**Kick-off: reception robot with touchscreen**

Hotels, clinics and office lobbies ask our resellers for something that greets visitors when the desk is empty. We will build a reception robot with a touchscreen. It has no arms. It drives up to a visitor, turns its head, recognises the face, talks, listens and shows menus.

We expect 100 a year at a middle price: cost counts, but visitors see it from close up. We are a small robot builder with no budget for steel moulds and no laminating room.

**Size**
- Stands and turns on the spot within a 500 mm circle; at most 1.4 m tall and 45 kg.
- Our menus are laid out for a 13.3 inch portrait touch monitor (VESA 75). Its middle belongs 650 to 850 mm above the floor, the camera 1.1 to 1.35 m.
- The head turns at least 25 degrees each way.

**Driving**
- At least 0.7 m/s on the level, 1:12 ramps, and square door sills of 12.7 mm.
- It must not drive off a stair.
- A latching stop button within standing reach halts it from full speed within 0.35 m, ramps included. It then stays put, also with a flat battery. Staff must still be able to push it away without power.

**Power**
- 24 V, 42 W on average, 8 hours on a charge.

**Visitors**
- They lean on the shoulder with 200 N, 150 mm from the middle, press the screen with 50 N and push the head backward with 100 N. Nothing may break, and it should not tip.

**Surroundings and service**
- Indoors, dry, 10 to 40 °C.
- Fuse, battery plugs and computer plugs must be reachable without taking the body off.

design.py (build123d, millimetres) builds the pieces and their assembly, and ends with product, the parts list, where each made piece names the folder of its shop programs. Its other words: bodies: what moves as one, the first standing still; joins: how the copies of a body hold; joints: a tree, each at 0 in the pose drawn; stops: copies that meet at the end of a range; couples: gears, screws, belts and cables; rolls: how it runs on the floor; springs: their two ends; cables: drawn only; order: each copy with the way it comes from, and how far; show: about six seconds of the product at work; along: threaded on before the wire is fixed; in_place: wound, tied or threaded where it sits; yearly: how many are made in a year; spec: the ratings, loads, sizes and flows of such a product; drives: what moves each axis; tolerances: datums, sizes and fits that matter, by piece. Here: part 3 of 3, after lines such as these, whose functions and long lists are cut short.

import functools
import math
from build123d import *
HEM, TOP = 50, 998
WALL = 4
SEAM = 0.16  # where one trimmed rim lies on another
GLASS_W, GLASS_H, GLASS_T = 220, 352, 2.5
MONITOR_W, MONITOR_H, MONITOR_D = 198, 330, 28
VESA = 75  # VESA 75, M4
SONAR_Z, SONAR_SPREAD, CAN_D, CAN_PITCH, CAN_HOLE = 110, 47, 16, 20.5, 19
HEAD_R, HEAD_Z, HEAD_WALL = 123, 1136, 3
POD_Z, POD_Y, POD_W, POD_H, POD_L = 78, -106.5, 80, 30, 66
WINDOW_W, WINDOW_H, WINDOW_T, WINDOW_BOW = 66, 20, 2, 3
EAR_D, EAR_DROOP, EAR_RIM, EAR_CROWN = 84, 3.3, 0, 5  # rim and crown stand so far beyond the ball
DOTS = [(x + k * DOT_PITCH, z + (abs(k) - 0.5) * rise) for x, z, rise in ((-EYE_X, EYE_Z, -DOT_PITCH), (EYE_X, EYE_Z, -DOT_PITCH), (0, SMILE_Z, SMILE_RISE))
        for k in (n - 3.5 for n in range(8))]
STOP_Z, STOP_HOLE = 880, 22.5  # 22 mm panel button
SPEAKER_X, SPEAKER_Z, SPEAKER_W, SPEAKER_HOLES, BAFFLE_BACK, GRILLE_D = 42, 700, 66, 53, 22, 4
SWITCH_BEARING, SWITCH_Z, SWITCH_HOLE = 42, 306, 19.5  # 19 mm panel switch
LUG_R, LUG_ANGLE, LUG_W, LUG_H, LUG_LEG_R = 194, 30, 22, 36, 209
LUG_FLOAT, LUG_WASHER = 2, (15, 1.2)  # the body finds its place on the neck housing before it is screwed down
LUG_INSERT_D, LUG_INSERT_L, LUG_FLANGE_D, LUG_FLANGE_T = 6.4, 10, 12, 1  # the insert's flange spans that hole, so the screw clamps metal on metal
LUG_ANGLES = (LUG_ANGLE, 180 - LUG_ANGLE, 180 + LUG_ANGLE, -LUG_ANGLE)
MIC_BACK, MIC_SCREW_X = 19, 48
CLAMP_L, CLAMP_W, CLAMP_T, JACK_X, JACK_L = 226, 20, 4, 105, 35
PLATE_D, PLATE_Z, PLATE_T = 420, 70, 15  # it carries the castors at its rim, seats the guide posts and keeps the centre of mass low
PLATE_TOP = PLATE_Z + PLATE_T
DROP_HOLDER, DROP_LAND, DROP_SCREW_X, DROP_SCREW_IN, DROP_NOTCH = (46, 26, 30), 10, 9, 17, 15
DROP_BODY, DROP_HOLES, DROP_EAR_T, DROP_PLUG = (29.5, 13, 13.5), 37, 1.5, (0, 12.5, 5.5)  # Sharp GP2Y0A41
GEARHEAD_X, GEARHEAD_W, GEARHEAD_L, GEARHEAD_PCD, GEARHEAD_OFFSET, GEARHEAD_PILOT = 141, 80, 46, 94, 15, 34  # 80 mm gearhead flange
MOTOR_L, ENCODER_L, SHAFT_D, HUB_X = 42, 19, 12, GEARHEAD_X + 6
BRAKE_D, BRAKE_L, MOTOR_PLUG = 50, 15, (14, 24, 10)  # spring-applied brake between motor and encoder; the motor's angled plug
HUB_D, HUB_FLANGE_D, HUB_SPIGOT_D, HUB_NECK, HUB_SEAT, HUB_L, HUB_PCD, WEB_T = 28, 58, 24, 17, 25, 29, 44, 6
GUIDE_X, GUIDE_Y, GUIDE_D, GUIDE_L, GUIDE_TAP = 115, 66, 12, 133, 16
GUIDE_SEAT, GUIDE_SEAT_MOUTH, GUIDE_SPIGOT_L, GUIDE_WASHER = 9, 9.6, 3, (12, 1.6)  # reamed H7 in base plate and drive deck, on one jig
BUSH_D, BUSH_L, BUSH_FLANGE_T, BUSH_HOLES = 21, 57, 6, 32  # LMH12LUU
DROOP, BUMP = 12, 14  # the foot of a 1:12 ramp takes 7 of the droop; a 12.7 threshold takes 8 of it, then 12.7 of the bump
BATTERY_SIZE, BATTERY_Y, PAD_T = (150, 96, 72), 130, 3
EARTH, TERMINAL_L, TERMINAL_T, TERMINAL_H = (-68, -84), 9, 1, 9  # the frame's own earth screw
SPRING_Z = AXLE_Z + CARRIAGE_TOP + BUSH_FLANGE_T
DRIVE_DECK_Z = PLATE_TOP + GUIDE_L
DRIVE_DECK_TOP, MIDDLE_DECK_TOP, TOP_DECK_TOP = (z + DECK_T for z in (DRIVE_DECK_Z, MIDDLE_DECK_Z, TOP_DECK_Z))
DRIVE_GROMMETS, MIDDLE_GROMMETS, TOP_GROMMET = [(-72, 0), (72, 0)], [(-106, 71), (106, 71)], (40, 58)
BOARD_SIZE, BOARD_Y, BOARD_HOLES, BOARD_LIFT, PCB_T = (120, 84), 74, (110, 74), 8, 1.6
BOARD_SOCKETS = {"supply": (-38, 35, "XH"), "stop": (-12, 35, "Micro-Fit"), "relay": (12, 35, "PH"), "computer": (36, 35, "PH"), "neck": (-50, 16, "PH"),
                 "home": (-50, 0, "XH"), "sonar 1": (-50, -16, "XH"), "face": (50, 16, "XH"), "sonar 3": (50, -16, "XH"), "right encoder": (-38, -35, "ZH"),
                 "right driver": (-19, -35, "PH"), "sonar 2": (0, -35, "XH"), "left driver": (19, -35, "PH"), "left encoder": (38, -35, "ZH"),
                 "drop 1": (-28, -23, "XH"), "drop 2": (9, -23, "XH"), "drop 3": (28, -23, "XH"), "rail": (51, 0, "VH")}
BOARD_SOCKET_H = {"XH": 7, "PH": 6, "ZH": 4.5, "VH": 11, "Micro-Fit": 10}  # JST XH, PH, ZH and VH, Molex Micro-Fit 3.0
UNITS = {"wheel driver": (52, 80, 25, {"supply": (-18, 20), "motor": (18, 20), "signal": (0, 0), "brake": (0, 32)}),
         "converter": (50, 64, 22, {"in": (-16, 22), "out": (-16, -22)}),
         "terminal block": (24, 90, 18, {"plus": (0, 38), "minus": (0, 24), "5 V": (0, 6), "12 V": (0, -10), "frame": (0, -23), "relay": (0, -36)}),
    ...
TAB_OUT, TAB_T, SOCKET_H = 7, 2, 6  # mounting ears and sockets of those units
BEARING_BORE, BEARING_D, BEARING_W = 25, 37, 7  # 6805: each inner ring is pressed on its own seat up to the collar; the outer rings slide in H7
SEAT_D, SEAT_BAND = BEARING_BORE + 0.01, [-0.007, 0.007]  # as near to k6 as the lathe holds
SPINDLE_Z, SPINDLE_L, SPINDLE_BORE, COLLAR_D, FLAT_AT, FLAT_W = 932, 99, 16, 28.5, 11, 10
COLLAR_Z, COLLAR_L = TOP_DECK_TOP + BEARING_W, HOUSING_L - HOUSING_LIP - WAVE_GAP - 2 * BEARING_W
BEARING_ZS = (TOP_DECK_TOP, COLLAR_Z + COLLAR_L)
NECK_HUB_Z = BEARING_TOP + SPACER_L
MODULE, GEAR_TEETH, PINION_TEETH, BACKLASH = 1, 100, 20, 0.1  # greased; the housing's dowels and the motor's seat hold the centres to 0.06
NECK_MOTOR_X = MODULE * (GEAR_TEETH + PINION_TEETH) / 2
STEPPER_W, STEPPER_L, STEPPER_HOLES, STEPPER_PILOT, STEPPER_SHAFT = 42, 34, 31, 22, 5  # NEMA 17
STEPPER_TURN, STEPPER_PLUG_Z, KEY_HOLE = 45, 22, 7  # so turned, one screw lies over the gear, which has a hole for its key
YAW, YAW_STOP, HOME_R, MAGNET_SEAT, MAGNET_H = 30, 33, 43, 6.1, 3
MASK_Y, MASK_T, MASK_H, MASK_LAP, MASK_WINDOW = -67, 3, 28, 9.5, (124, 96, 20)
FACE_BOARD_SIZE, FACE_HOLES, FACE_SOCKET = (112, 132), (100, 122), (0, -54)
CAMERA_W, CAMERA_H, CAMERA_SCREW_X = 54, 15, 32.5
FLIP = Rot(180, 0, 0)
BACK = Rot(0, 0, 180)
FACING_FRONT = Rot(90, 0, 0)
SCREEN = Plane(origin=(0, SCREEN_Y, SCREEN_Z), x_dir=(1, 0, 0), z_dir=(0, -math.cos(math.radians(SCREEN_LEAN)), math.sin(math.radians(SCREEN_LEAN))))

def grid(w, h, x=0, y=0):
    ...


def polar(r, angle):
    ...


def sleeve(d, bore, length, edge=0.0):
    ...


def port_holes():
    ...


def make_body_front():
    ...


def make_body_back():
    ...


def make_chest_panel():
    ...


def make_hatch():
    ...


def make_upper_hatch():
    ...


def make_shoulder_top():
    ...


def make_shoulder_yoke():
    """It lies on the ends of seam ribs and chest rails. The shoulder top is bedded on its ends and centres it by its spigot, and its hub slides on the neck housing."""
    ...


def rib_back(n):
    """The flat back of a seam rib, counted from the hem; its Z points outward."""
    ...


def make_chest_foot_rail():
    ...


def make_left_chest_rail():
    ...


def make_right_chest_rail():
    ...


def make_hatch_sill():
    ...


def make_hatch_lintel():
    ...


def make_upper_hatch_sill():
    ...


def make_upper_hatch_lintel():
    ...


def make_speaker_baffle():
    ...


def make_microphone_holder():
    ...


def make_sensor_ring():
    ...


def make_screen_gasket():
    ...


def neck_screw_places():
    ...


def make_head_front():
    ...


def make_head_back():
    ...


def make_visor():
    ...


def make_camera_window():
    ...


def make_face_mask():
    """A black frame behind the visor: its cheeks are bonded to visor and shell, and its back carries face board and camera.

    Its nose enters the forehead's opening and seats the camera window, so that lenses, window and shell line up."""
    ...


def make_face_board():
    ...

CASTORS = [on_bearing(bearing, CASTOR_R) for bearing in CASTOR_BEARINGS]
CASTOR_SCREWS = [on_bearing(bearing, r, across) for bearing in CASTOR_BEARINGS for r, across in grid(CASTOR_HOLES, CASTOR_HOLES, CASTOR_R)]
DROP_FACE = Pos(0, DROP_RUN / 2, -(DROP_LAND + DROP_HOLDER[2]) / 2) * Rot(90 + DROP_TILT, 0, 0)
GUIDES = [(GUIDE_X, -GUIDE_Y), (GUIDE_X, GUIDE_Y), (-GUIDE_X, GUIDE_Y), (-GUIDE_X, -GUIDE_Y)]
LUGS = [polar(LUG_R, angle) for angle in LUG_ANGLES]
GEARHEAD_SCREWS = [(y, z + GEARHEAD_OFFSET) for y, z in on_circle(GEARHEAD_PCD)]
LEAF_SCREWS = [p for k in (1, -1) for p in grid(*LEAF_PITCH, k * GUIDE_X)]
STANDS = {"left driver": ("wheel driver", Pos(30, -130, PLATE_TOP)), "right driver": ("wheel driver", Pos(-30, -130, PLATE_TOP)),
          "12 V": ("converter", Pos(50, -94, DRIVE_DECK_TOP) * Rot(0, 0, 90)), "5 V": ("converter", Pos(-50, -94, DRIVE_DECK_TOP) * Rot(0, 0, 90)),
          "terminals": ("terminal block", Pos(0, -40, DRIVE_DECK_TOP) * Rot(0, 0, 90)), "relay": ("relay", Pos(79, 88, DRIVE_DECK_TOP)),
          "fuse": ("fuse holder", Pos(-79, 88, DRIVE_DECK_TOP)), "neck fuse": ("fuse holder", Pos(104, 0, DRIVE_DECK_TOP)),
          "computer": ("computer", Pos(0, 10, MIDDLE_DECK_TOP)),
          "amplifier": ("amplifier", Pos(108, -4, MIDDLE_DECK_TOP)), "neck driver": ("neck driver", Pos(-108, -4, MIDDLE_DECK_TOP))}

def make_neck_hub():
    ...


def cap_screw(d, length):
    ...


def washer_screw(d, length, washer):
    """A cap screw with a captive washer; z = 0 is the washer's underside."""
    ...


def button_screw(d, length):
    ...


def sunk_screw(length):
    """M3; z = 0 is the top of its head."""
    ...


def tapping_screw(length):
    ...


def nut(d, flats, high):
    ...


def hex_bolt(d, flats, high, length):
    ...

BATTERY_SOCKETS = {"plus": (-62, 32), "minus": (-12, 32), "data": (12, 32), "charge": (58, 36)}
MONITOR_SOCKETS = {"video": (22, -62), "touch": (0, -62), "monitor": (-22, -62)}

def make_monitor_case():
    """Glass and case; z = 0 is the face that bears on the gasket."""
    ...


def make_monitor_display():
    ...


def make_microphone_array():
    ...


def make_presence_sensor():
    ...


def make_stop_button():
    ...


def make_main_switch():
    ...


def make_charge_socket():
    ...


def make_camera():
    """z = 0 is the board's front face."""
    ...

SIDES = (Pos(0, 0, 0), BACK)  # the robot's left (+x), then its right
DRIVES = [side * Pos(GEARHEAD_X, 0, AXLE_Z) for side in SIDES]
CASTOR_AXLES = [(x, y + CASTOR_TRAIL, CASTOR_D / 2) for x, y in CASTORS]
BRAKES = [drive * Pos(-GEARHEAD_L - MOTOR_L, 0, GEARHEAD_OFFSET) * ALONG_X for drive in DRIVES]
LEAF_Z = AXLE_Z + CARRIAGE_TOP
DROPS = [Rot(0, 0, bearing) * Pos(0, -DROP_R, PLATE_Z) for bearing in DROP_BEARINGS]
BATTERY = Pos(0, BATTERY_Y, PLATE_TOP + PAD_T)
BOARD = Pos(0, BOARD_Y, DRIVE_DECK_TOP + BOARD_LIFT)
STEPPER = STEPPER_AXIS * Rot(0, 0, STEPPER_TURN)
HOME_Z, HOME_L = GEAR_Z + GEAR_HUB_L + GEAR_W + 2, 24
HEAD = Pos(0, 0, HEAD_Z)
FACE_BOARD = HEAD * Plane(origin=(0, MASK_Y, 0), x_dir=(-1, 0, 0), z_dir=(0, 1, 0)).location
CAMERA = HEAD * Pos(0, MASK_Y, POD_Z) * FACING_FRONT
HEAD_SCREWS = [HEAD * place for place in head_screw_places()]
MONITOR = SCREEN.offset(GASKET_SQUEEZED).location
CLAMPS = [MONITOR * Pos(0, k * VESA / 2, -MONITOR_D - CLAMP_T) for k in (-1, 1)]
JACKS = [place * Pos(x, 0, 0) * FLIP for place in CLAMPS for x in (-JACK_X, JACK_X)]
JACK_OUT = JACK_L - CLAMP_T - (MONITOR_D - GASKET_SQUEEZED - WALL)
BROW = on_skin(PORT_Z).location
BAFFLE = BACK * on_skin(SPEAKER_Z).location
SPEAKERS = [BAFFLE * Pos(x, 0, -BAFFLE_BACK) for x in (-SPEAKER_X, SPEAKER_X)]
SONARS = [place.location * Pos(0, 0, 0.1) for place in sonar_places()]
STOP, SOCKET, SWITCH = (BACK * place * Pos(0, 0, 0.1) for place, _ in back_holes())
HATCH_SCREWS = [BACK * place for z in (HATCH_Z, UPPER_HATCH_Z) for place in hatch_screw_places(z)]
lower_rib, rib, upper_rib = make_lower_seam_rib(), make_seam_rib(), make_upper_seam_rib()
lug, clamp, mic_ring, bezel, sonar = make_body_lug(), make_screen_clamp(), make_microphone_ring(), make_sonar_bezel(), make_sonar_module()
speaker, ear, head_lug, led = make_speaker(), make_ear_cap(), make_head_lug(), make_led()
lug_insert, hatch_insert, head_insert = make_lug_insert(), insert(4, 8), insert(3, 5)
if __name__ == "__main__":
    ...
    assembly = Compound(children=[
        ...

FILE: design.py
        Pos(0, 0, NECK_HUB_Z) * make_neck_hub(),  # Neck hub-1
        Pos(0, 0, 0) * make_body_front(),  # Body front-1
        BACK * make_body_back(),  # Body back-1
        Pos(0, 0, 0) * make_chest_panel(),  # Chest panel-1
        Pos(0, 0, SEAM) * make_shoulder_top(),  # Shoulder top-1
        Pos(0, 0, 0) * make_shoulder_yoke(),  # Shoulder yoke-1
        *[side * rib_back(0).location * lower_rib for side in SIDES],  # Lower seam rib
        *[side * rib_back(1).location * rib for side in SIDES],  # Seam rib
        *[side * rib_back(2).location * upper_rib for side in SIDES],  # Upper seam rib
        SCREEN.location * make_chest_foot_rail(),  # Chest foot rail-1
        SCREEN.location * make_left_chest_rail(),  # Left chest rail-1
        SCREEN.location * make_right_chest_rail(),  # Right chest rail-1
        *[Rot(0, 0, angle) * Pos(LUG_R, 0, PLATE_TOP) * lug for angle in LUG_ANGLES],  # Body lug
        *[Pos(x, y, PLATE_TOP) * FLIP * lug_insert for x, y in LUGS],  # Lug insert
        *[Pos(x, y, PLATE_Z) * FLIP * washer_screw(5, 25, LUG_WASHER) for x, y in LUGS],  # Body screw
        SCREEN.location * make_screen_gasket(),  # Screen gasket-1
        MONITOR * make_monitor_case(),  # Monitor case-1
        MONITOR * Pos(0, 0, GLASS_T) * make_monitor_display(),  # Monitor display-1
        *[place * clamp for place in CLAMPS],  # Screen clamp
        *[place * Pos(x, 0, 0) * FLIP * cap_screw(4, 10) for place in CLAMPS for x in (-VESA / 2, VESA / 2)],  # Clamp screw
        *[place * Pos(0, 0, JACK_OUT) * hex_bolt(4, 7, 2.8, JACK_L) for place in JACKS],  # Jack screw
        *[place * nut(4, 7, 3.2) for place in JACKS],  # Jack nut
        *[place * Pos(0, 0, 0.1) * mic_ring for place, _ in port_holes()[:4]],  # Microphone ring
        BROW * Pos(0, 0, 0.1) * make_sensor_ring(),  # Sensor ring-1
        BROW * make_microphone_holder(),  # Microphone holder-1
        BROW * Pos(0, 0, -MIC_BACK) * make_microphone_array(),  # Microphone array-1
        *[BROW * Pos(x, 0, -MIC_BACK - PCB_T) * FLIP * tapping_screw(9.5) for x in (-MIC_SCREW_X, MIC_SCREW_X)],  # Array screw
        BROW * make_presence_sensor(),  # Presence sensor-1
        *[place * bezel for place in SONARS],  # Sonar bezel
        *[place * sonar for place in SONARS],  # Sonar module
        BAFFLE * make_speaker_baffle(),  # Speaker baffle-1
        *[place * speaker for place in SPEAKERS],  # Speaker
        *[place * Pos(x, y, -2) * FLIP * tapping_screw(9.5) for place in SPEAKERS for x, y in grid(SPEAKER_HOLES, SPEAKER_HOLES)],  # Speaker screw
        STOP * make_stop_button(),  # Stop button-1
        STOP * Pos(0, 0, -WALL - 1) * FLIP * sleeve(28, 22, 6),  # Stop button nut-1
        SWITCH * make_main_switch(),  # Main switch-1
        SWITCH * Pos(0, 0, -WALL - 0.6) * FLIP * nut(19, 22, 3),  # Main switch nut-1
        SOCKET * make_charge_socket(),  # Charge socket-1
        SOCKET * Pos(0, 0, -WALL - 0.25) * FLIP * nut(8, 11, 2),  # Charge socket nut-1
        BACK * make_hatch_sill(),  # Hatch sill-1
        BACK * make_hatch_lintel(),  # Hatch lintel-1
        BACK * make_upper_hatch_sill(),  # Upper hatch sill-1
        BACK * make_upper_hatch_lintel(),  # Upper hatch lintel-1
        *[place * Pos(0, 0, -WALL - 0.4) * hatch_insert for place in HATCH_SCREWS],  # Hatch insert
        BACK * make_hatch(),  # Hatch-1
        BACK * make_upper_hatch(),  # Upper hatch-1
        *[place * Pos(0, 0, 0.1) * button_screw(4, 12) for place in HATCH_SCREWS],  # Hatch screw
        HEAD * make_head_front(),  # Head front-1
        HEAD * make_head_back(),  # Head back-1
        HEAD * make_visor(),  # Visor-1
        HEAD * Pos(0, POD_Y + WINDOW_T, POD_Z) * FACING_FRONT * make_camera_window(),  # Camera window-1
        CAMERA * make_camera(),  # Camera-1
        *[CAMERA * Pos(x, 0, -PCB_T) * FLIP * tapping_screw(9.5) for x in (-CAMERA_SCREW_X, CAMERA_SCREW_X)],  # Camera screw
        HEAD * Pos(0, MASK_Y, 0) * FACING_FRONT * make_face_mask(),  # Face mask-1
        FACE_BOARD * make_face_board(),  # Face board-1
        *[FACE_BOARD * Pos(x, y, 0) * FLIP * Rot(0, 0, 90) * led for x, y in DOTS],  # Face LED
        *[FACE_BOARD * Pos(x, y, PCB_T) * tapping_screw(9.5) for x, y in grid(*FACE_HOLES)],  # Face screw
        *[place * head_lug for place in HEAD_SCREWS],  # Head lug
        *[place * Pos(0, 0, -HEAD_WALL - 0.3) * head_insert for place in HEAD_SCREWS],  # Head insert
        *[place * ear for place in HEAD_SCREWS[:2]],  # Ear cap
        *[place * Pos(0, 0, EAR_CROWN) * sunk_screw(16) for place in HEAD_SCREWS[:2]],  # Ear screw
        HEAD_SCREWS[2] * sunk_screw(8),  # Crown screw-1
        *[place * Pos(0, 0, 0.1) * button_screw(3, 8) for place in neck_screw_places()],  # Neck screw
    ])


# ================================================================ product
def each(name, first, last=None):
    """Copies 1 to first of a piece, or first to last."""
    return [f"{name}-{k}" for k in (range(first, last + 1) if last else range(1, first + 1))]


def at(place, x=0.0, y=0.0, z=0.0):
    return (place * Pos(x, y, z)).position


def made(folder, material, finish, **more):
    return {"folder": folder, "material": material, "finish": finish, **more}


def bought(name, finish, grams, **more):
    return {"bought": name, "finish": finish, "grams": grams, **more}


def thread(d, pitch, start, end, male=False):
    return {"male": male, "d": d, "pitch": pitch, "from": list(start), "to": list(end)}


def put(copies, way=None, travel=40):
    step = {"put": [copies] if isinstance(copies, str) else copies}
    return step if way is None else {**step, "from": [round(v, 5) for v in way], "travel": travel}


def put_along(copy, place, sense=1, travel=40):
    """It comes in along the Z of its place; from behind if sense is -1."""
    return put(copy, (at(place, z=sense) - at(place)), travel)


def lead(d, finish, *corners):
    """A cable along straight runs with round corners. A corner is a point on the frame, or (body, point)."""
    bodies = [c[0] if isinstance(c, tuple) and isinstance(c[0], str) else "frame" for c in corners]
    points = [Vector(c[1] if body != "frame" else c) for body, c in zip(bodies, corners)]
    runs = [b - a for a, b in zip(points, points[1:])]
    through = [(bodies[0], points[0], runs[0])]
    for k, (before, after) in enumerate(zip(runs, runs[1:]), 1):
        room = min(before.length * (0.9 if k == 1 else 0.47), after.length * (0.9 if k == len(runs) - 1 else 0.47))
        cut = min(max(5 * d * math.tan(math.radians(before.get_angle(after)) / 2), 3 * d), room)
        through += [(bodies[k], points[k] - before.normalized() * cut, before), (bodies[k], points[k] + after.normalized() * cut, after)]
    through.append((bodies[-1], points[-1], runs[-1]))
    return {"d": d, "finish": finish, "through": [[body, [round(v, 2) for v in p], [round(v, 4) for v in way.normalized()]] for body, p, way in through]}


def socket(name, which):
    kind, place = STANDS[name]
    return at(place, *UNITS[kind][3][which], UNITS[kind][2] + SOCKET_H)


def board_socket(which):
    x, y, series = BOARD_SOCKETS[which]
    return at(BOARD, x, y, PCB_T + BOARD_SOCKET_H[series])


def battery_socket(which):
    return at(BATTERY, *BATTERY_SOCKETS[which], BATTERY_SIZE[2] + SOCKET_H)


def rise(point, z):
    """From a socket straight up to a level."""
    return [point, Vector(point.X, point.Y, z)]


def drop(point, z):
    return rise(point, z)[::-1]


def via(grommet, dx, dy, start, end):
    """Straight through a grommet, off its middle, from one level to another."""
    return [Vector(grommet[0] + dx, grommet[1] + dy, z) for z in (start, end)]


def drive_leads(k, side, way):
    """The three leads of a gearmotor leave under the anti-roll leaf, each in a bow that takes the wheel's travel."""
    carriage, driver, grommet = f"{side} carriage", f"{side} driver", DRIVE_GROMMETS[1 - k]
    motor = at(DRIVES[k], -GEARHEAD_L - MOTOR_L / 2, -way * MOTOR_PLUG[1] / 2, GEARHEAD_OFFSET + (GEARHEAD_W + MOTOR_PLUG[2]) / 2 - 1)
    brake = at(BRAKES[k], -BRAKE_D / 2 - SOCKET_H, 0, -BRAKE_L / 2)
    encoder = at(BRAKES[k], -22 - SOCKET_H, 0, -BRAKE_L - ENCODER_L / 2)
    return [lead(5, RED, *rise(socket("relay", side), 300 + 24 * k), *via(grommet, way * 3, -4, 300 + 24 * k, 184), *drop(socket(driver, "supply"), 184)),
            lead(4, GREY, *rise(board_socket(driver), 282), *via(grommet, -way * 5, -2, 282, 192), *drop(socket(driver, "signal"), 192)),
            lead(6, BLACK, (carriage, motor), (carriage, motor + Vector(0, -30, 0)), *drop(socket(driver, "motor"), 185)),
            lead(3, BLUE, (carriage, brake), (carriage, brake + Vector(0, 0, 15)), *drop(socket(driver, "brake"), 152)),
            lead(3.5, GREY, (carriage, encoder), (carriage, encoder + Vector(0, 0, 18)), Vector(way * 32, 62, 136), Vector(way * 40, 62, 188), *via(grommet, 0, 5, 188, 272),
                 *drop(board_socket(f"{side} encoder"), 272))]


def drop_lead(n):
    """From a floor sensor through its notch, inward under the sonar, and up past the drive deck."""
    place, level = DROPS[n - 1], 280 + 4 * n
    plug, bend = (at(DROP_FACE, DROP_PLUG[0], DROP_PLUG[1] + run, DROP_PLUG[2]) for run in (0, 6))
    corners = [plug, bend, (0, bend.Y, PLATE_T + 10), (0, DROP_SCREW_IN, PLATE_T + 10), (0, DROP_SCREW_IN, level - PLATE_Z)]
    return lead(2.5, GREY, *[at(place, *corner) for corner in corners], *drop(board_socket(f"drop {n}"), level))


RED, BLACK, GREY, BLUE, YELLOW = "red rubber", "black rubber", "grey rubber", "blue rubber", "yellow rubber"
STEEL, ALLOY, TURNED = "mild steel S235", "aluminium 5052-H32", "aluminium 6061-T6"
BODY_RED, WHITE, CHASSIS = "#b5121b paint", "#f4f2ec paint", "#26282b paint"
GEARMOTOR = "brushless DC gear motor 24 V 60 W 3000 rpm, 30:1, 80 mm flange, with encoder and spring-applied brake 0.1 N m with hand release"
CASTOR, WHEEL = "swivel castor 50 mm, plate 50 x 50, ball race, bolted axle", "drive wheel 150 x 36, rubber tyre on aluminium centre"
MONITOR_UNIT, STEPPER_UNIT = "open-frame touch monitor 13.3 inch 1920 x 1080, 12 V 10 W", "stepper motor NEMA 17 x 34, 0.28 N m, 1.3 A"
STOP_UNIT, SWITCH_UNIT, SOCKET_UNIT = "emergency stop button 22 mm, latching, normally closed", "latching main switch 19 mm, 36 V 20 A", "DC panel socket 5.5 x 2.5, 5 A"
ABOVE, BELOW, AHEAD, BEHIND = (0, 0, 1), (0, 0, -1), (0, -1, 0), (0, 1, 0)
RIGHT_RISER, LEFT_RISER = MIDDLE_GROMMETS
CASTOR_NUMBERS = range(1, len(CASTORS) + 1)
SEAM_RIBS = [[f"{name}-{n}" for name in ("Lower seam rib", "Seam rib", "Upper seam rib")] for n in (1, 2)]
CHEST_RAILS = ["Left chest rail-1", "Right chest rail-1", "Chest foot rail-1"]
HATCH_RAILS = ("Hatch sill", "Hatch lintel", "Upper hatch sill", "Upper hatch lintel")
FACE_PLUG = at(FACE_BOARD, *FACE_SOCKET, PCB_T + BOARD_SOCKET_H["XH"])
EARTH_LEAD = Vector(EARTH[0], EARTH[1] - TERMINAL_L, PLATE_TOP + TERMINAL_H)
CAMERA_PLUG = at(CAMERA, z=-PCB_T - SOCKET_H)
BROW_PLUGS = {"microphones": at(BROW, 22, 0, -MIC_BACK - PCB_T - SOCKET_H), "presence": at(BROW, z=-27)}


def drive_steps(k, way):
    n, out, back = k + 1, (way, 0, 0), (-way, 0, 0)
    return {"group": f"drive {n}", "steps": [
        put(f"Carriage-{n}"),
        put([f"Gearmotor case-{n}", f"Gearmotor shaft-{n}", f"Wheel brake-{n}", f"Brake lever-{n}", f"Wheel encoder-{n}"], back, 100),
        put(each("Gearhead screw", 4 * k + 1, 4 * k + 4), out),
        put(f"Key-{n}", BELOW), put(f"Wheel hub-{n}", out), put(f"Hub washer-{n}", out), put(f"Hub lock washer-{n}", out), put(f"Hub screw-{n}", out),
        put([f"Wheel centre-{n}", f"Tyre-{n}"], out), put(each("Wheel screw", 4 * k + 1, 4 * k + 4), out)]}


def castor_steps(n):
    """The fork swivels clear of each screw in turn. The shoes go on last, and a longer bolt takes the place of the castor's own."""
    left, right = (1, 0, 0), (-1, 0, 0)
    screws = [{"put": [f"Castor screw-{k + 1}"], "path": [[0, 0, -14], [round(v, 3) for v in Vector(CASTOR_SCREWS[k]) - Vector(CASTORS[n - 1])], [0, 0, -70]]}
              for k in range(4 * n - 4, 4 * n)]
    return [put([f"Castor {part}-{n}" for part in ("plate", "fork", "wheel")], BELOW), *screws,
            put(each("Castor shoe", 2 * n - 1, 2 * n), BELOW, 80), put(f"Castor washer-{2 * n - 1}", left, 20), put(f"Castor bolt-{n}", left, 50),
            put(f"Castor washer-{2 * n}", right, 20), put(f"Castor nut-{n}", right, 20)]


def drop_steps(n):
    face = DROPS[n - 1] * DROP_FACE
    return [{"group": f"drop {n}", "steps": [put(f"Drop holder-{n}"), put_along(f"Drop sensor-{n}", face), put_along(each("Drop screw", 2 * n - 1, 2 * n), face)]},
            put(f"@drop {n}", BELOW), put(each("Holder screw", 2 * n - 1, 2 * n), ABOVE)]


def lug_steps(n):
    return [{"group": f"lug {n}", "steps": [put(f"Body lug-{n}"), put(f"Lug insert-{n}", BELOW)]},
            put(f"@lug {n}", (*polar(-1, LUG_ANGLES[n - 1]), 0), 30)]


def head_lug_steps(n):
    inward = at(HEAD_SCREWS[n - 1], z=-10) - at(HEAD_SCREWS[n - 1])
    return [{"group": f"head lug {n}", "steps": [put(f"Head lug-{n}"), put_along(f"Head insert-{n}", HEAD_SCREWS[n - 1])]},
            {"put": [f"@head lug {n}"], "path": [[round(v, 3) for v in inward], [0, 60, 0]]}]


def rail_steps(name, first):
    return [{"group": name, "steps": [put(f"{name}-1"), *[put_along(f"Hatch insert-{n}", HATCH_SCREWS[n - 1]) for n in (first, first + 1)]]}, put(f"@{name}", AHEAD, 230)]


product = {
    "name": "Reception robot with touchscreen",
    "yearly": 100,
    "pieces": {
        "Body front": made("body_front", "ABS", BODY_RED), "Body back": made("body_back", "ABS", BODY_RED), "Hatch": made("hatch", "ABS", BODY_RED),
        "Chest panel": made("chest_panel", "ABS", WHITE), "Shoulder top": made("shoulder_top", "ABS", WHITE),
        "Shoulder yoke": made("shoulder_yoke", "PETG", "ivory plastic"), "Drop holder": made("drop_holder", "PETG", "black plastic"),
        "Lower seam rib": made("lower_seam_rib", "PETG", "red plastic"), "Seam rib": made("seam_rib", "PETG", "red plastic"),
        "Upper seam rib": made("upper_seam_rib", "PETG", "red plastic"),
        "Chest foot rail": made("chest_foot_rail", "PETG", "ivory plastic"), "Body lug": made("body_lug", "PETG", "ivory plastic"),
        "Left chest rail": made("left_chest_rail", "PETG", "ivory plastic"), "Right chest rail": made("right_chest_rail", "PETG", "ivory plastic"),
        "Hatch sill": made("hatch_sill", "PETG", "ivory plastic"), "Hatch lintel": made("hatch_lintel", "PETG", "ivory plastic"),
        "Upper hatch": made("upper_hatch", "ABS", BODY_RED),
        "Upper hatch sill": made("upper_hatch_sill", "PETG", "ivory plastic"), "Upper hatch lintel": made("upper_hatch_lintel", "PETG", "ivory plastic"),
        "Speaker baffle": made("speaker_baffle", "PETG", "black plastic"), "Microphone holder": made("microphone_holder", "PETG", "black plastic"),
        "Microphone ring": made("microphone_ring", TURNED, "aluminium"), "Sensor ring": made("sensor_ring", TURNED, "aluminium"),
        "Sonar bezel": made("sonar_bezel", "PETG", "black plastic"), "Screen clamp": made("screen_clamp", STEEL, "zinc steel"),
        "Screen gasket": made("screen_gasket", "foam", "black foam"),
        "Head front": made("head_front", "ABS", WHITE), "Head back": made("head_back", "ABS", WHITE), "Ear cap": made("ear_cap", "ABS", BODY_RED),
        "Visor": made("visor", "acrylic", "#1c2464 clear"), "Camera window": made("camera_window", "acrylic", "black plastic"),
        "Head lug": made("head_lug", "PETG", "ivory plastic"), "Face mask": made("face_mask", "PETG", "#050508 plastic"), "Face board": made("face_board", "FR4", "black plastic"),
        "Base plate": made("base_plate", STEEL, CHASSIS), "Underbase": made("underbase", STEEL, CHASSIS), "Carriage": made("carriage", STEEL, "zinc steel"),
        "Guide post": made("guide_post", "hardened shaft steel", "steel"), "Deck standoff": made("deck_standoff", TURNED, "aluminium"),
        "Rebound stop": made("rebound_stop", "rubber NBR", BLACK), "Bump stop": made("bump_stop", "rubber NBR", BLACK),
        "Spring": made("spring", "spring steel", "steel"), "Wheel hub": made("wheel_hub", "free-cutting steel 11SMnPb30", "blackened steel"),
        "Anti-roll leaf": made("anti_roll_leaf", "spring steel", "blackened steel"), "Castor shoe": made("castor_shoe", "acetal (POM)", "black plastic"),
        "Battery pad": made("battery_pad", "foam", "black foam"), "Frame post": made("frame_post", "aluminium 6063-T6", "aluminium"),
        "Drive deck": made("drive_deck", STEEL, "zinc steel"), "Middle deck": made("middle_deck", ALLOY, "aluminium"), "Top deck": made("top_deck", ALLOY, "aluminium"),
        "Base board": made("base_board", "FR4", "green plastic"),
        "Neck housing": made("neck_housing", TURNED, "aluminium"), "Bearing spacer": made("bearing_spacer", TURNED, "aluminium"),
        "Gear spacer": made("gear_spacer", TURNED, "aluminium"), "Neck spindle": made("neck_spindle", TURNED, "aluminium"), "Neck hub": made("neck_hub", TURNED, "aluminium"),
        "Neck gear": made("neck_gear", TURNED, "aluminium"), "Neck pinion": made("neck_pinion", "brass C360", "brass"),
        "Castor plate": bought(CASTOR, "zinc steel", 70), "Castor fork": bought(CASTOR, "zinc steel", 70), "Castor wheel": bought(CASTOR, BLACK, 45),
        "Gearmotor case": bought(GEARMOTOR, "#1d3a8a paint", 1950, threads=[thread(5, 0.8, (0, y, z), (-12, y, z)) for y, z in GEARHEAD_SCREWS]),
        "Gearmotor shaft": bought(GEARMOTOR, "steel", 120, threads=[thread(5, 0.8, (0, 0, HUB_L - 2), (0, 0, HUB_L - 18))]),
        "Wheel brake": bought(GEARMOTOR, "zinc steel", 120), "Wheel encoder": bought(GEARMOTOR, "black plastic", 40),
        "Brake lever": bought(GEARMOTOR, "zinc steel", 18),
        "Key": bought("parallel key DIN 6885 A 4 x 4 x 20", "steel", 2), "Hub washer": bought("shaft end washer 5.3 x 20 x 1.5", "zinc steel", 3),
        "Wheel centre": bought(WHEEL, "aluminium", 390), "Tyre": bought(WHEEL, BLACK, 210),
        "Linear bushing": bought("flanged linear ball bushing LMH12LUU", "steel", 100),
        "Battery": bought("lithium battery pack 7S5P 24 V 18 Ah, with protection board, thermistor, fused charge port and serial port", "#1f6fd0 plastic", 2400),
        "Battery strap": bought("hook-and-loop strap 20 x 450", "grey fabric", 8, material="fabric", flexible=True),
        "Wheel driver": bought("brushless motor driver 12 to 36 V, 8 A, with brake and enable inputs and a monitored output for a holding brake", "#2b2b2e paint", 180),
        "Converter 12 V": bought("DC converter 18 to 36 V in, 12 V 5 A out", "aluminium", 130),
        "Converter 5 V": bought("DC converter 18 to 36 V in, 5 V 3 A out", "aluminium", 110),
        "Terminal block": bought("two-pole distribution terminal block 25 A, with two outlets fused 5 A and 3 A", "#e07a1f plastic", 70),
        "Motor relay": bought("power relay module 30 A 36 V DC with inrush limiter, coil 5 V", "black plastic", 45),
        "Neck fuse": bought("blade fuse holder with 3 A fuse", "black plastic", 20),
        "Fuse holder": bought("blade fuse holder with 15 A fuse", "black plastic", 20),
        "Computer": bought("fanless four-core computer 1.8 GHz, 2 GB, wireless, 12 V 10 W", "#3a3d42 paint", 450),
        "Amplifier": bought("stereo audio amplifier 12 V, 2 x 5 W", "black plastic", 50),
        "Neck driver": bought("stepper motor driver 10 to 35 V, 2 A", "#2b2b2e paint", 90),
        "Grommet": bought("rubber grommet 25 x 20 for 4 mm panel", BLACK, 3, material="rubber"),
        "Drop sensor": bought("infrared distance sensor GP2Y0A41, 40 to 300 mm, 5 V", "black plastic", 4),
        "Tilt sensor": bought("tilt sensor chip with accelerometer and gyroscope, 3 x 2.5 x 0.9", "black plastic", 0.02),
        "Bearing outer ring": {"bought": "BEARING 6805"}, "Bearing inner ring": {"bought": "BEARING 6805"},
        "Wave washer": bought("wave washer for ball bearings 36.5 x 30 x 0.4, free height 2.5", "blackened steel", 1, material="spring steel", flexible=True),
        "Stop pin": {"bought": "ISO2338 5x14"}, "Housing dowel": {"bought": "ISO2338 4x10"}, "Home magnet": {"bought": "MAGNET 6x3"},
        "Neck motor": bought(STEPPER_UNIT, "#2b2b2e paint", 170, threads=[thread(3, 0.5, (x, y, 0), (x, y, 5)) for x, y in grid(STEPPER_HOLES, STEPPER_HOLES)]),
        "Neck motor rotor": bought(STEPPER_UNIT, "steel", 60),
        "Home sensor": bought("Hall proximity sensor M8 x 1, 5 V", "chrome", 8, threads=[thread(8, 1, (0, 0, 0), (0, 0, HOME_L), True)]),
        "Sensor nut": {"bought": "ISO4035 M8x1"},
        "Monitor case": bought(MONITOR_UNIT, "#08090d plastic", 1050, threads=[thread(4, 0.7, (x, y, -MONITOR_D), (x, y, 8 - MONITOR_D)) for x, y in grid(VESA, VESA)]),
        "Monitor display": bought(MONITOR_UNIT, "#1e9be0 plastic", 350),
        "Microphone array": bought("USB line array of four microphones, 5 V", "black plastic", 15),
        "Presence sensor": bought("infrared presence sensor 12 mm, 5 V", "black plastic", 5),
        "Sonar module": bought("ultrasonic distance sensor 40 kHz, 16 mm cans, 5 V", "#202226 plastic", 9),
        "Speaker": bought("loudspeaker 66 mm, 4 ohm 5 W", "black plastic", 120),
        "Stop button": bought(STOP_UNIT, "red plastic", 45, threads=[thread(22, 1.5, (0, 0, 0), (0, 0, -16), True)]),
        "Stop button nut": bought("ring nut M22 x 1.5", "black plastic", 3, threads=[thread(22, 1.5, (0, 0, 0), (0, 0, 6))]),
        "Main switch": bought(SWITCH_UNIT, "stainless steel", 25, threads=[thread(19, 1, (0, 0, 0), (0, 0, -14), True)]),
        "Main switch nut": bought("panel nut M19 x 1", "stainless steel", 3, threads=[thread(19, 1, (0, 0, 0), (0, 0, 3))]),
        "Charge socket": bought(SOCKET_UNIT, "chrome", 4, threads=[thread(8, 1, (0, 0, 0), (0, 0, -8), True)]),
        "Charge socket nut": bought("panel nut M8 x 1", "chrome", 1, threads=[thread(8, 1, (0, 0, 0), (0, 0, 2))]),
        "Camera": bought("USB twin camera, colour and infrared, 2 megapixels, 5 V", "#2e3138 plastic", 30),
        "Face LED": {"bought": "LED 3", "finish": "#4db8ff plastic"},
        "Board standoff": {"bought": "STANDOFF M3x12"}, "Hatch insert": {"bought": "INSERT M4x8"}, "Head insert": {"bought": "INSERT M3x5"},
        "Lug insert": bought("knurled heat-set insert M5 x 10 for a 6.4 hole, with flange 12 x 1", "brass", 2, material="brass C360",
                             threads=[thread(5, 0.8, (0, 0, 0), (0, 0, -LUG_INSERT_L))]),
        "Base screw": {"bought": "ISO4762 M6x25"}, "Post screw": {"bought": "ISO4762 M6x16"},
        "Deck screw": bought("socket cap screw M6 x 16 with captive washer 12", "zinc steel", 7, threads=[thread(6, 1, (0, 0, 0), (0, 0, GUIDE_WASHER[1] - 16), True)]),
        "Body screw": bought("socket cap screw M5 x 25 with captive washer 15", "zinc steel", 7, threads=[thread(5, 0.8, (0, 0, 0), (0, 0, LUG_WASHER[1] - 25), True)]),
        **{name: {"bought": "ISO4762 M5x12"} for name in ("Gearhead screw", "Hub screw", "Wheel screw")},
        **{name: {"bought": "ISO4762 M4x10"} for name in ("Bushing screw", "Housing screw", "Clamp screw")},
        **{name: {"bought": "ISO7380 M3x8", "finish": "blackened steel"} for name in ("Board screw", "Motor screw", "Neck screw")},
        **{name: {"bought": "TAPPING 2.9x9.5"} for name in ("Array screw", "Speaker screw", "Camera screw", "Face screw", "Drop screw")},
        "Holder screw": {"bought": "TAPPING 2.9x25"}, "Castor screw": {"bought": "ISO7380 M4x12"},
        "Castor bolt": {"bought": "ISO7380 M5x45", "finish": "blackened steel"}, "Castor washer": {"bought": "ISO7089 M5"}, "Castor nut": {"bought": "ISO7040 M5"},
        "Leaf screw": {"bought": "ISO7380 M5x8"},
        "Ear screw": {"bought": "ISO10642 M3x16"}, "Crown screw": {"bought": "ISO10642 M3x8"}, "Hatch screw": {"bought": "ISO7380 M4x12"},
        **{name: {"bought": "ISO7380 M4x6"} for name in ("Unit screw", "Earth screw")},
        "Ring terminal": bought("crimp ring terminal M4, angled, tinned copper", "tin", 1, material="copper"),
        "Toothed washer": bought("toothed lock washer DIN 6798 A 4.3", "zinc steel", 0.3), "Hub lock washer": bought("toothed lock washer DIN 6798 A 5.3", "zinc steel", 0.4),
        "Jack screw": {"bought": "ISO4017 M4x35"}, "Jack nut": {"bought": "ISO4032 M4"},
        "Spindle set screw": {"bought": "ISO4026 M6x10"}, "Pinion set screw": {"bought": "ISO4026 M3x6"},
    },
    "bodies": {
        "frame": ["Base plate-1"],
        **{f"{side} carriage": [f"{name}-{k + 1}" for name in ("Carriage", "Gearmotor case", "Wheel brake", "Brake lever", "Wheel encoder")]
           + each("Linear bushing", 2 * k + 1, 2 * k + 2)
           + [copy for name in ("Bushing screw", "Gearhead screw", "Leaf screw") for copy in each(name, 4 * k + 1, 4 * k + 4)] for k, side in enumerate(("left", "right"))},
        **{f"{side} wheel": [f"{name}-{k + 1}" for name in ("Gearmotor shaft", "Key", "Wheel hub", "Hub washer", "Hub lock washer", "Hub screw", "Wheel centre", "Tyre")]
           + each("Wheel screw", 4 * k + 1, 4 * k + 4) for k, side in enumerate(("left", "right"))},
        **{f"castor fork {n}": [f"Castor {part}-{n}" for part in ("fork", "bolt", "nut")] + each("Castor shoe", 2 * n - 1, 2 * n) + each("Castor washer", 2 * n - 1, 2 * n)
           for n in CASTOR_NUMBERS},
        **{f"castor wheel {n}": [f"Castor wheel-{n}"] for n in CASTOR_NUMBERS},
        "head": [f"{name}-1" for name in ("Neck spindle", "Bearing spacer", "Gear spacer", "Neck gear", "Stop pin", "Home magnet", "Neck hub", "Head front", "Head back", "Visor",
                                          "Camera window", "Camera", "Face mask", "Face board", "Crown screw")]
        + each("Bearing inner ring", 2) + each("Spindle set screw", 2) + each("Camera screw", 2) + each("Face LED", len(DOTS)) + each("Face screw", 4)
        + each("Ear cap", 2) + each("Head lug", 3) + each("Head insert", 3) + each("Ear screw", 2) + each("Neck screw", 4),
        "neck rotor": ["Neck motor rotor-1", "Neck pinion-1", "Pinion set screw-1"],
    },
    # the screws of castors, carriages, hubs, wheels and frame, and all set screws, go in with thread locker, which is not listed
    "joins": [
        *[[copy, plate, "glue"] for name, plate in (("Rebound stop", "Base plate-1"), ("Bump stop", "Drive deck-1")) for copy in each(name, 4)],
        ["Battery pad-1", "Base plate-1", "glue"],
        # the straps are drawn tight and close on their own hooks
        *[[strap, held, "tie"] for strap in each("Battery strap", 2) for held in ("Battery-1", "Base plate-1")],
        *[[copy, "Drive deck-1", "press"] for copy in each("Board standoff", 4)],
        *[[f"Grommet-{n}", f"{deck} deck-1", "snap"] for n, deck in enumerate(("Drive", "Drive", "Middle", "Middle", "Top"), 1)],
        *[[copy, "Neck housing-1", "press"] for copy in each("Housing dowel", 2)],
        *[[copy, "Neck spindle-1", "press"] for copy in each("Bearing inner ring", 2)],
        ["Stop pin-1", "Neck gear-1", "press"], ["Home magnet-1", "Neck gear-1", "glue"],
        # the shells are bonded with methacrylate adhesive, on faces that were masked for painting; the sensors sit in silicone, which peels for service
        ["Screen gasket-1", "Chest panel-1", "glue"],
        *[[copy, shell, "glue"] for copy in (*SEAM_RIBS[0], *SEAM_RIBS[1], "Shoulder top-1") for shell in ("Body front-1", "Body back-1")],
        *[[copy, "Shoulder yoke-1", "glue"] for copy in ("Shoulder top-1", *each("Upper seam rib", 2), *CHEST_RAILS[:2])],
        *[[rail, shell, "glue"] for rail in CHEST_RAILS for shell in ("Body front-1", "Chest panel-1")],
        *[[f"Body lug-{n}", "Body back-1" if n < 3 else "Body front-1", "glue"] for n in range(1, 5)],
        *[[copy, "Chest panel-1", "glue"] for copy in each("Microphone ring", 4) + ["Sensor ring-1", "Microphone holder-1"]], ["Presence sensor-1", "Sensor ring-1", "glue"],
        *[[f"Sonar bezel-{n}", other, "glue"] for n in range(1, 4) for other in ("Body front-1", f"Sonar module-{n}")],
        *[[f"{rail}-1", "Body back-1", "glue"] for rail in HATCH_RAILS], ["Speaker baffle-1", "Upper hatch-1", "glue"],
        *[[copy, "Head front-1", "glue"] for copy in ["Camera window-1", "Face mask-1"] + each("Head lug", 3)],
        *[[copy, "Face mask-1", "glue"] for copy in ("Visor-1", "Camera window-1")],
        # the knurled inserts are melted in with a hot iron, not pressed cold
        *[[f"Hatch insert-{n + 1}", f"{HATCH_RAILS[n // 2]}-1", "press"] for n in range(8)],
        *[[f"Lug insert-{n}", f"Body lug-{n}", "press"] for n in range(1, 5)], *[[f"Head insert-{n}", f"Head lug-{n}", "press"] for n in range(1, 4)],
        *[[copy, "Face board-1", "solder"] for copy in each("Face LED", len(DOTS))],
        ["Tilt sensor-1", "Base board-1", "solder"],
    ],

    "tolerances": {"Neck spindle": {"features": [{"at": [SEAT_D / 2, 0, z + BEARING_W / 2 - SPINDLE_Z], "size": SEAT_BAND} for z in BEARING_ZS]}},
    "joints": [
        # on a flat floor a wheel stands at 0; it sinks below that only where it follows a dip
        *[joint for k, side in enumerate(("left", "right")) for joint in (
            {"name": f"{side} suspension", "type": "slide", "on": "frame", "moves": f"{side} carriage", "at": [GUIDES[2 * k][0], 0, SPRING_Z - BUSH_L / 2],
             "axis": [0, 0, 1], "range": [-DROOP, BUMP]},
            {"name": f"{side} wheel", "type": "hinge", "on": f"{side} carriage", "moves": f"{side} wheel", "at": list(at(DRIVES[k])), "axis": [1, 0, 0]})],
        *[joint for n, ((x, y), axle) in enumerate(zip(CASTORS, CASTOR_AXLES), 1) for joint in (
            {"name": f"castor swivel {n}", "type": "hinge", "on": "frame", "moves": f"castor fork {n}", "at": [x, y, PLATE_Z - 10], "axis": [0, 0, 1]},
            {"name": f"castor wheel {n}", "type": "hinge", "on": f"castor fork {n}", "moves": f"castor wheel {n}", "at": list(axle), "axis": [1, 0, 0]})],
        {"name": "head yaw", "type": "hinge", "on": "frame", "moves": "head", "at": [0, 0, COLLAR_Z], "axis": [0, 0, 1], "range": [-YAW, YAW]},
        {"name": "neck rotor", "type": "hinge", "on": "frame", "moves": "neck rotor", "at": [NECK_MOTOR_X, 0, TOP_DECK_TOP], "axis": [0, 0, 1]},
    ],
    "stops": [stop for k, side in enumerate(("left", "right")) for stop in (
        {"joint": f"{side} suspension", "at": -DROOP, "between": [f"Linear bushing-{2 * k + 1}", f"Rebound stop-{2 * k + 1}"]},
        {"joint": f"{side} suspension", "at": BUMP, "between": [f"Linear bushing-{2 * k + 1}", f"Bump stop-{2 * k + 1}"]})],
    "couples": [{"follows": "neck rotor", "drive": "head yaw", "ratio": -GEAR_TEETH / PINION_TEETH, "between": ["Neck pinion-1", "Neck gear-1"]}],
    "springs": [{"copy": f"Spring-{n}", "from": [f"{'left' if x > 0 else 'right'} carriage", [x, y, SPRING_Z]], "to": ["frame", [x, y, DRIVE_DECK_Z]]}
                for n, (x, y) in enumerate(GUIDES, 1)]
    + [{"copy": "Anti-roll leaf-1", "from": ["left carriage", [GUIDE_X, 0, LEAF_Z]], "to": ["right carriage", [-GUIDE_X, 0, LEAF_Z]]}],
    "drives": [
        # 0.191 N m x 30 x 0.8; twice that at the driver's current limit; the brake holds 0.1 N m x 30; the base board holds the motor's 600 degrees a second to 550
        *[{"joint": f"{side} wheel", "by": [f"Gearmotor case-{n}", f"Gearmotor shaft-{n}"], "rated": 4.6, "peak": 9.2, "speed": 550, "brake": True}
          for n, side in enumerate(("left", "right"), 1)],
        # 0.2 N m running and 0.28 holding, x 5 x 0.9
        {"joint": "head yaw", "by": ["Neck motor-1", "Neck motor rotor-1"], "rated": 0.9, "peak": 1.25, "speed": 60, "brake": False},
    ],
    "rolls": {"along": [0, -1, 0], "wheels": [["left wheel", "Tyre-1"], ["right wheel", "Tyre-2"], *[[f"castor wheel {n}", f"Castor wheel-{n}"] for n in CASTOR_NUMBERS]]},
    # Rails. Battery, 24 V 15 A: pack > fuse > main switch > terminal block; the minus runs straight to the block. The charge socket feeds the pack's
    #   own charge port from an outside charger, 29.4 V 2 A, which is left out. The pack reports its charge to the computer, which keeps the
    #   relay open while the charger is plugged in.
    # Motor rail, 24 V, 7.6 A rated and 15 A peak: terminal block > relay > two wheel drivers (8 A each) and the neck fuse, in 1.5 mm2 or more.
    #   Neck fuse, 3 A > neck driver (2 A) and the base board's rail input, in 0.5 mm2.
    # 12 V 5 A: the block's 5 A fuse > converter > computer, and from its outlets to monitor and amplifier. 5 V 3 A: the block's 3 A fuse > converter >
    #   base board, and from there to encoders, sonars, floor sensors, home sensor, face board and relay coil.
    # Camera, microphones and presence sensor are on the computer's USB. The monitor has three leads to it: video, 12 V, and USB for touch.
    # Each wheel motor has one lead (phases and Hall sensors) to its driver, and its brake (24 V, 0.15 A) one to the driver's brake output;
    #   each driver has a signal lead and each encoder a lead to the base board.
    # The stop button lies in series with the relay's coil and the wheel drivers' enable inputs: it cuts all three drives, the wheels even if the
    #   contact has welded, and the computer stays on. The base board reads the rail, and allows no restart if it stayed live.
    # A driver frees its brake only while it is supplied and enabled, so stop button, flat battery and charging all set the brakes. They hold 80 N at
    #   the floor, against 33 N on a 1:12 ramp, and stop it with 80 to 100 N, too little to lift the rear castors. There is no fan.
    #   To push it without power, both brake levers are pulled through the lower hatch. A pulled lever opens its brake's lead, and the driver won't run.
    # The floor beams land 380 from the middle, 195 or more before a castor or wheel reaches an edge, at any angle. From 0.72 m/s it runs 16
    #   before a sensor answers, and then 117 with the drivers braking at 100 N, or 146 on the brakes alone.
    #   By its tilt sensor the base board holds it to 0.5 m/s downhill, where the brakes alone need 131.
    # Leads carry both poles, save the single cores: battery, fuse, switch and block; stop button; speakers; and the tie from minus to the base plate.
    "cables": [
        lead(4, RED, *rise(battery_socket("plus"), 280), *drop(socket("fuse", "in"), 280)),
        lead(4, RED, *rise(socket("fuse", "out"), SWITCH_Z - 4), at(SWITCH, 0, -4, -32)),
        lead(4, RED, at(SWITCH, 0, 4, -32), at(SWITCH, 0, 4, -75), *drop(socket("terminals", "plus"), SWITCH_Z + 4)),
        lead(4, BLACK, *rise(battery_socket("minus"), 290), *drop(socket("terminals", "minus"), 290)),
        lead(3.5, RED, at(SOCKET, z=-13), at(SOCKET, z=-42), at(SOCKET, 0, 65, -42), *drop(battery_socket("charge"), 190)),
        lead(3, GREY, *rise(battery_socket("data"), 338), *via(RIGHT_RISER, -6, 4, 338, 676), Vector(-100, 6, 676), *drop(socket("computer", "battery"), 676)),
        lead(6, RED, *rise(socket("terminals", "relay"), 310), *drop(socket("relay", "in"), 310)),
        lead(5, RED, *rise(socket("relay", "neck"), 374), *drop(socket("neck fuse", "in"), 374)),
        lead(3, RED, *rise(socket("neck fuse", "out") + Vector(2, -2, 0), 296), *drop(board_socket("rail"), 296)),
        *[drop_lead(n) for n in (1, 2, 3)],
        *[lead(4, RED, *rise(socket("terminals", rail), 272), *drop(socket(rail, "in"), 272)) for rail in ("12 V", "5 V")],
        lead(4, YELLOW, *rise(socket("5 V", "out"), 332), *drop(board_socket("supply"), 332)),
        lead(3, BLUE, *rise(board_socket("relay"), 276), *drop(socket("relay", "coil"), 276)),
        *drive_leads(0, "left", 1), *drive_leads(1, "right", -1),
        *[lead(3, BLUE, at(place, z=-17.6), at(place, z=-35), at(place, 0, 154 + 4 * n, -35), *drop(board_socket(f"sonar {n}"), SONAR_Z + 154 + 4 * n))
          for n, place in enumerate(SONARS, 1)],
        lead(4, YELLOW, *rise(socket("12 V", "out"), 340), *via(LEFT_RISER, -4, -4, 340, 660), Vector(102, 22, 660), *drop(socket("computer", "supply"), 660)),
        lead(3.5, GREY, *rise(board_socket("computer"), 346), *via(LEFT_RISER, 2, -5, 346, 668), Vector(108, 6, 668), *drop(socket("computer", "serial"), 668)),
        *[lead(1.8, YELLOW, *rise(board_socket("stop") + Vector(k, 0, 0), 356 - k), *via(LEFT_RISER, k - 3, 5, 356 - k, 790 + k), Vector(50, 80, 790 + k), Vector(k, 64, 810),
               Vector(k, 64, STOP_Z), at(STOP, -4 * k, 0, -42)) for k in (-1.25, 1.25)],
        lead(2.5, BLACK, *rise(socket("terminals", "frame"), 292), *via(DRIVE_GROMMETS[1], 6, 4, 292, 177), *drop(EARTH_LEAD, 177)),
        lead(4, GREY, *rise(board_socket("face"), 362), *via(LEFT_RISER, 4, 2, 362, 800), Vector(110, 10, 800), Vector(3.5, 0, 830), Vector(3.5, 0, 880),
             ("head", Vector(3.5, 0, FACE_PLUG.Z)), ("head", FACE_PLUG)),
        lead(4, RED, *rise(socket("neck fuse", "out") + Vector(-2, 2, 0), 400), *via(RIGHT_RISER, -4, -3, 460, 650), *drop(socket("neck driver", "supply"), 650)),
        lead(3.5, GREY, *rise(board_socket("neck"), 346), *via(RIGHT_RISER, 4, -3, 346, 658), *drop(socket("neck driver", "signal"), 658)),
        lead(2.5, BLUE, *rise(board_socket("home"), 354), *via(RIGHT_RISER, 0, 6, 354, 770), Vector(-40, 80, 770), *via(TOP_GROMMET, -4, 3, 830, 982),
             Vector(-38, 40, 982), Vector(-44, -22, 982), *drop(Vector(0, -HOME_R, HOME_Z + HOME_L), 991)),
        lead(4, BLACK, *rise(socket("neck driver", "motor"), 750), *via(TOP_GROMMET, 4, -1, 750, TOP_DECK_TOP + STEPPER_PLUG_Z),
             *[at(STEPPER, 0, STEPPER_W / 2 + SOCKET_H + run, STEPPER_PLUG_Z) for run in (14, 0)]),
        lead(4, BLACK, *rise(socket("computer", "camera"), 800), Vector(-3.5, 0, 840), Vector(-3.5, 0, 890), ("head", Vector(-3.5, 0, CAMERA_PLUG.Z)), ("head", CAMERA_PLUG)),
        *[lead(3.5, BLACK, plug, Vector(plug.X, -63, plug.Z - 3), Vector(plug.X, -63, 720), *drop(socket("computer", name), 690)) for name, plug in BROW_PLUGS.items()],
        *[lead(5, BLACK, plug, *drop(socket("computer", name), plug.Z - 6)) for name, (x, y) in MONITOR_SOCKETS.items() for plug in [at(MONITOR, x, y, -MONITOR_D - SOCKET_H)]],
        lead(4, BLACK, *rise(socket("computer", "amplifier"), 656), *drop(socket("amplifier", "in"), 656)),
        *[lead(1.8, colour, plug, Vector(plug.X, 30 - 22 * k + j, plug.Z), *drop(socket("amplifier", side) + Vector(0, j, 0), plug.Z))
          for k, side in enumerate(("left", "right")) for j, colour in ((-2, RED), (2, BLACK)) for plug in [at(SPEAKERS[k], 3 * j, 0, -26)]],
    ],
    "order": [
        put("Base plate-1"),
        *[step for n in CASTOR_NUMBERS for step in castor_steps(n)],
        *[step for n in (1, 2, 3) for step in drop_steps(n)],
        put("Underbase-1", BELOW), put(each("Guide post", 4), ABOVE), put(each("Base screw", 4), BELOW, 80),
        put(each("Deck standoff", 4), ABOVE), put(each("Base screw", 5, 8), BELOW, 80), put(each("Rebound stop", 4), ABOVE, 160),
        put(each("Wheel driver", 2), ABOVE, 160), put(each("Unit screw", 4), ABOVE, 160),
        *[put(f"{name}-1", ABOVE, 160) for name in ("Ring terminal", "Toothed washer", "Earth screw")],
        put("Battery pad-1", ABOVE, 160), put("Battery-1", ABOVE, 160), {"put": each("Battery strap", 2), "in_place": "threaded"},
        drive_steps(0, 1), put("@drive 1", ABOVE, 230), drive_steps(1, -1), put("@drive 2", ABOVE, 230),
        # bushings and leaf float on their screws, which are tightened only once both carriages lie on their rebound stops
        put(each("Linear bushing", 4), ABOVE, 140), put(each("Bushing screw", 8), ABOVE, 80),
        put("Anti-roll leaf-1", ABOVE, 80), put(each("Leaf screw", len(LEAF_SCREWS)), ABOVE, 80), put(each("Spring", 4), ABOVE, 80),
        {"group": "drive deck", "steps": [
            put("Drive deck-1"), put(each("Board standoff", 4), BELOW), put(each("Bump stop", 4), BELOW), put(each("Grommet", 2), ABOVE),
            put(each("Frame post", 4), ABOVE), put(each("Post screw", 4), BELOW)]},
        put("@drive deck", ABOVE, 80), put(each("Deck screw", 8), ABOVE, 400),
        put(["Converter 12 V-1", "Converter 5 V-1", "Terminal block-1", "Motor relay-1", "Fuse holder-1", "Neck fuse-1"], ABOVE, 400),
        put(each("Unit screw", 5, 16), ABOVE, 400),
        {"group": "base board", "steps": [put("Base board-1"), put("Tilt sensor-1", ABOVE)]},
        put("@base board", ABOVE, 400), put(each("Board screw", 4), ABOVE, 400),
        {"group": "middle deck", "steps": [
            put("Middle deck-1"), put(each("Grommet", 3, 4), ABOVE), put(["Computer-1", "Amplifier-1", "Neck driver-1"], ABOVE), put(each("Unit screw", 17, 22), ABOVE, 60),
            put(each("Frame post", 5, 8), ABOVE, 60), put(each("Post screw", 5, 8), BELOW)]},
        put("@middle deck", ABOVE), put(each("Post screw", 9, 12), ABOVE, 400),
        {"group": "neck", "steps": [
            # each bearing is pressed on by its inner ring, from its own end
            put("Neck spindle-1"), put(["Bearing outer ring-1", "Bearing inner ring-1"], BELOW), put(["Bearing outer ring-2", "Bearing inner ring-2"], ABOVE),
            put("Bearing spacer-1", ABOVE), put("Wave washer-1", ABOVE),
            {"group": "housing", "steps": [put("Neck housing-1"), put(each("Housing dowel", 2), BELOW)]},
            put("@housing", ABOVE, 90), put("Top deck-1", BELOW), put(each("Housing screw", 4), ABOVE, 70),
            put("Grommet-5", ABOVE, 80), put(["Neck motor-1", "Neck motor rotor-1"], ABOVE, 100), put(each("Motor screw", 4), BELOW), put("Gear spacer-1", BELOW),
            {"group": "gear", "steps": [put("Neck gear-1"), put(["Stop pin-1", "Home magnet-1"], ABOVE)]}, put("@gear", BELOW), put("Spindle set screw-1", BEHIND, 80),
            put("Neck pinion-1", BELOW), put("Pinion set screw-1", (*polar(1, 90 + 180 / PINION_TEETH), 0), 90), put("Home sensor-1", ABOVE, 80), put("Sensor nut-1", ABOVE, 80)]},
        put("@neck", ABOVE), put(each("Post screw", 13, 16), ABOVE, 80),
        {"group": "body", "steps": [
            # chest panel, back half and visor are shimmed to an even gap while they cure on their laps
            put("Body front-1"), put(CHEST_RAILS, BEHIND, 140), put("Chest panel-1", AHEAD, 140),
            *[put_along(f"Microphone ring-{n}", place) for n, (place, _) in enumerate(port_holes()[:4], 1)], put_along("Sensor ring-1", BROW),
            put_along("Microphone holder-1", BROW, -1, 140), put_along("Microphone array-1", BROW, -1, 140), put_along(each("Array screw", 2), BROW, -1, 140),
            put_along("Presence sensor-1", BROW, -1, 140), put_along("Screen gasket-1", MONITOR),
            put_along(["Monitor case-1", "Monitor display-1"], MONITOR, 1, 140),
            put_along(each("Screen clamp", 2), MONITOR, -1, 140), put_along(each("Clamp screw", 4), MONITOR, -1, 140),
            *[step for n in range(1, 5) for step in ({"group": f"jack {n}", "steps": [put(f"Jack screw-{n}"), put_along(f"Jack nut-{n}", MONITOR)]},
                                                     put_along(f"@jack {n}", MONITOR, -1, 140))],
            *[step for n, place in enumerate(SONARS, 1) for step in (put_along(f"Sonar bezel-{n}", place), put_along(f"Sonar module-{n}", place, -1))],
            # the lugs cure with the shell's hem and their legs on the bench, and the hatch rails screwed to their hatch, which is shimmed in its opening
            *lug_steps(3), *lug_steps(4), put(SEAM_RIBS[0], (-1, 0.5, 0), 60), put(SEAM_RIBS[1], (1, 0.5, 0), 60),
            {"group": "back", "steps": [
                put("Body back-1"), *[step for k, rail in enumerate(HATCH_RAILS) for step in rail_steps(rail, 2 * k + 1)], *lug_steps(1), *lug_steps(2),
                *[step for name, place in (("Stop button", STOP), ("Main switch", SWITCH), ("Charge socket", SOCKET))
                  for step in (put_along(f"{name}-1", place, 1, 60), put_along(f"{name} nut-1", place, -1, 60))]]},
            put("@back", BEHIND, 60), put("Shoulder yoke-1", ABOVE), put("Shoulder top-1", ABOVE)]},
        put("@body", ABOVE, 1000), put(each("Body screw", 4), BELOW, 80),
        {"group": "face", "steps": [
            put("Head front-1"), put("Face mask-1", BEHIND, 120), put("Visor-1", AHEAD), put("Camera window-1", AHEAD),
            put("Camera-1", BEHIND, 120), put(each("Camera screw", 2), BEHIND, 120),
            {"group": "face board", "steps": [put("Face board-1"), put(each("Face LED", len(DOTS)), AHEAD)]}, put("@face board", BEHIND, 120), put(each("Face screw", 4), BEHIND, 120),
            *[step for n in range(1, 4) for step in head_lug_steps(n)], put("Neck hub-1", BEHIND, 60),
            *[put_along(f"Neck screw-{n}", neck_screw_places()[n - 1]) for n in (1, 2)]]},
        put("@face", ABOVE), put("Spindle set screw-2", BEHIND, 60),
        {"put": ["Head back-1"], "path": [[0, 22, 0], [0, 160, 30]]}, put_along("Crown screw-1", HEAD_SCREWS[2]),
        *[step for n in (1, 2) for step in (put_along(f"Neck screw-{n + 2}", neck_screw_places()[n + 1], 1, 20), put_along(f"Ear cap-{n}", HEAD_SCREWS[n - 1]),
                                            put_along(f"Ear screw-{n}", HEAD_SCREWS[n - 1]))],
        {"group": "upper hatch", "steps": [
            put("Upper hatch-1"), put_along("Speaker baffle-1", BAFFLE, -1, 60), put_along(each("Speaker", 2), BAFFLE, -1, 60), put_along(each("Speaker screw", 8), BAFFLE, -1, 60)]},
        # the leads of body and head are plugged in through the two openings before these are closed
        put("@upper hatch", BEHIND, 120), put("Hatch-1", BEHIND, 80), *[put_along(f"Hatch screw-{n}", place) for n, place in enumerate(HATCH_SCREWS, 1)],
    ],
    "show": [{"light": True, "seconds": 0.5}, {"move": {"head yaw": -YAW}, "seconds": 0.8}, {"move": {"head yaw": 0}, "seconds": 0.8},
             {"move": {"roll": 600}, "seconds": 2}, {"move": {"head yaw": YAW}, "seconds": 0.8}, {"move": {"head yaw": 0}, "seconds": 0.8}],
    "spec": {"grams": 35000,
             "volts": 24, "watts": 42, "run_hours": 8,
             # a visitor leans on the shoulder, presses the screen and pushes the head
             "loads": [{"on": "Shoulder top-1", "newtons": 200, "way": list(BELOW), "at": [150, 0, TOP + 25]},
                       {"on": "Monitor case-1", "newtons": 50, "way": list(BEHIND)}, {"on": "Head front-1", "newtons": 100, "way": list(BEHIND)}]},
}
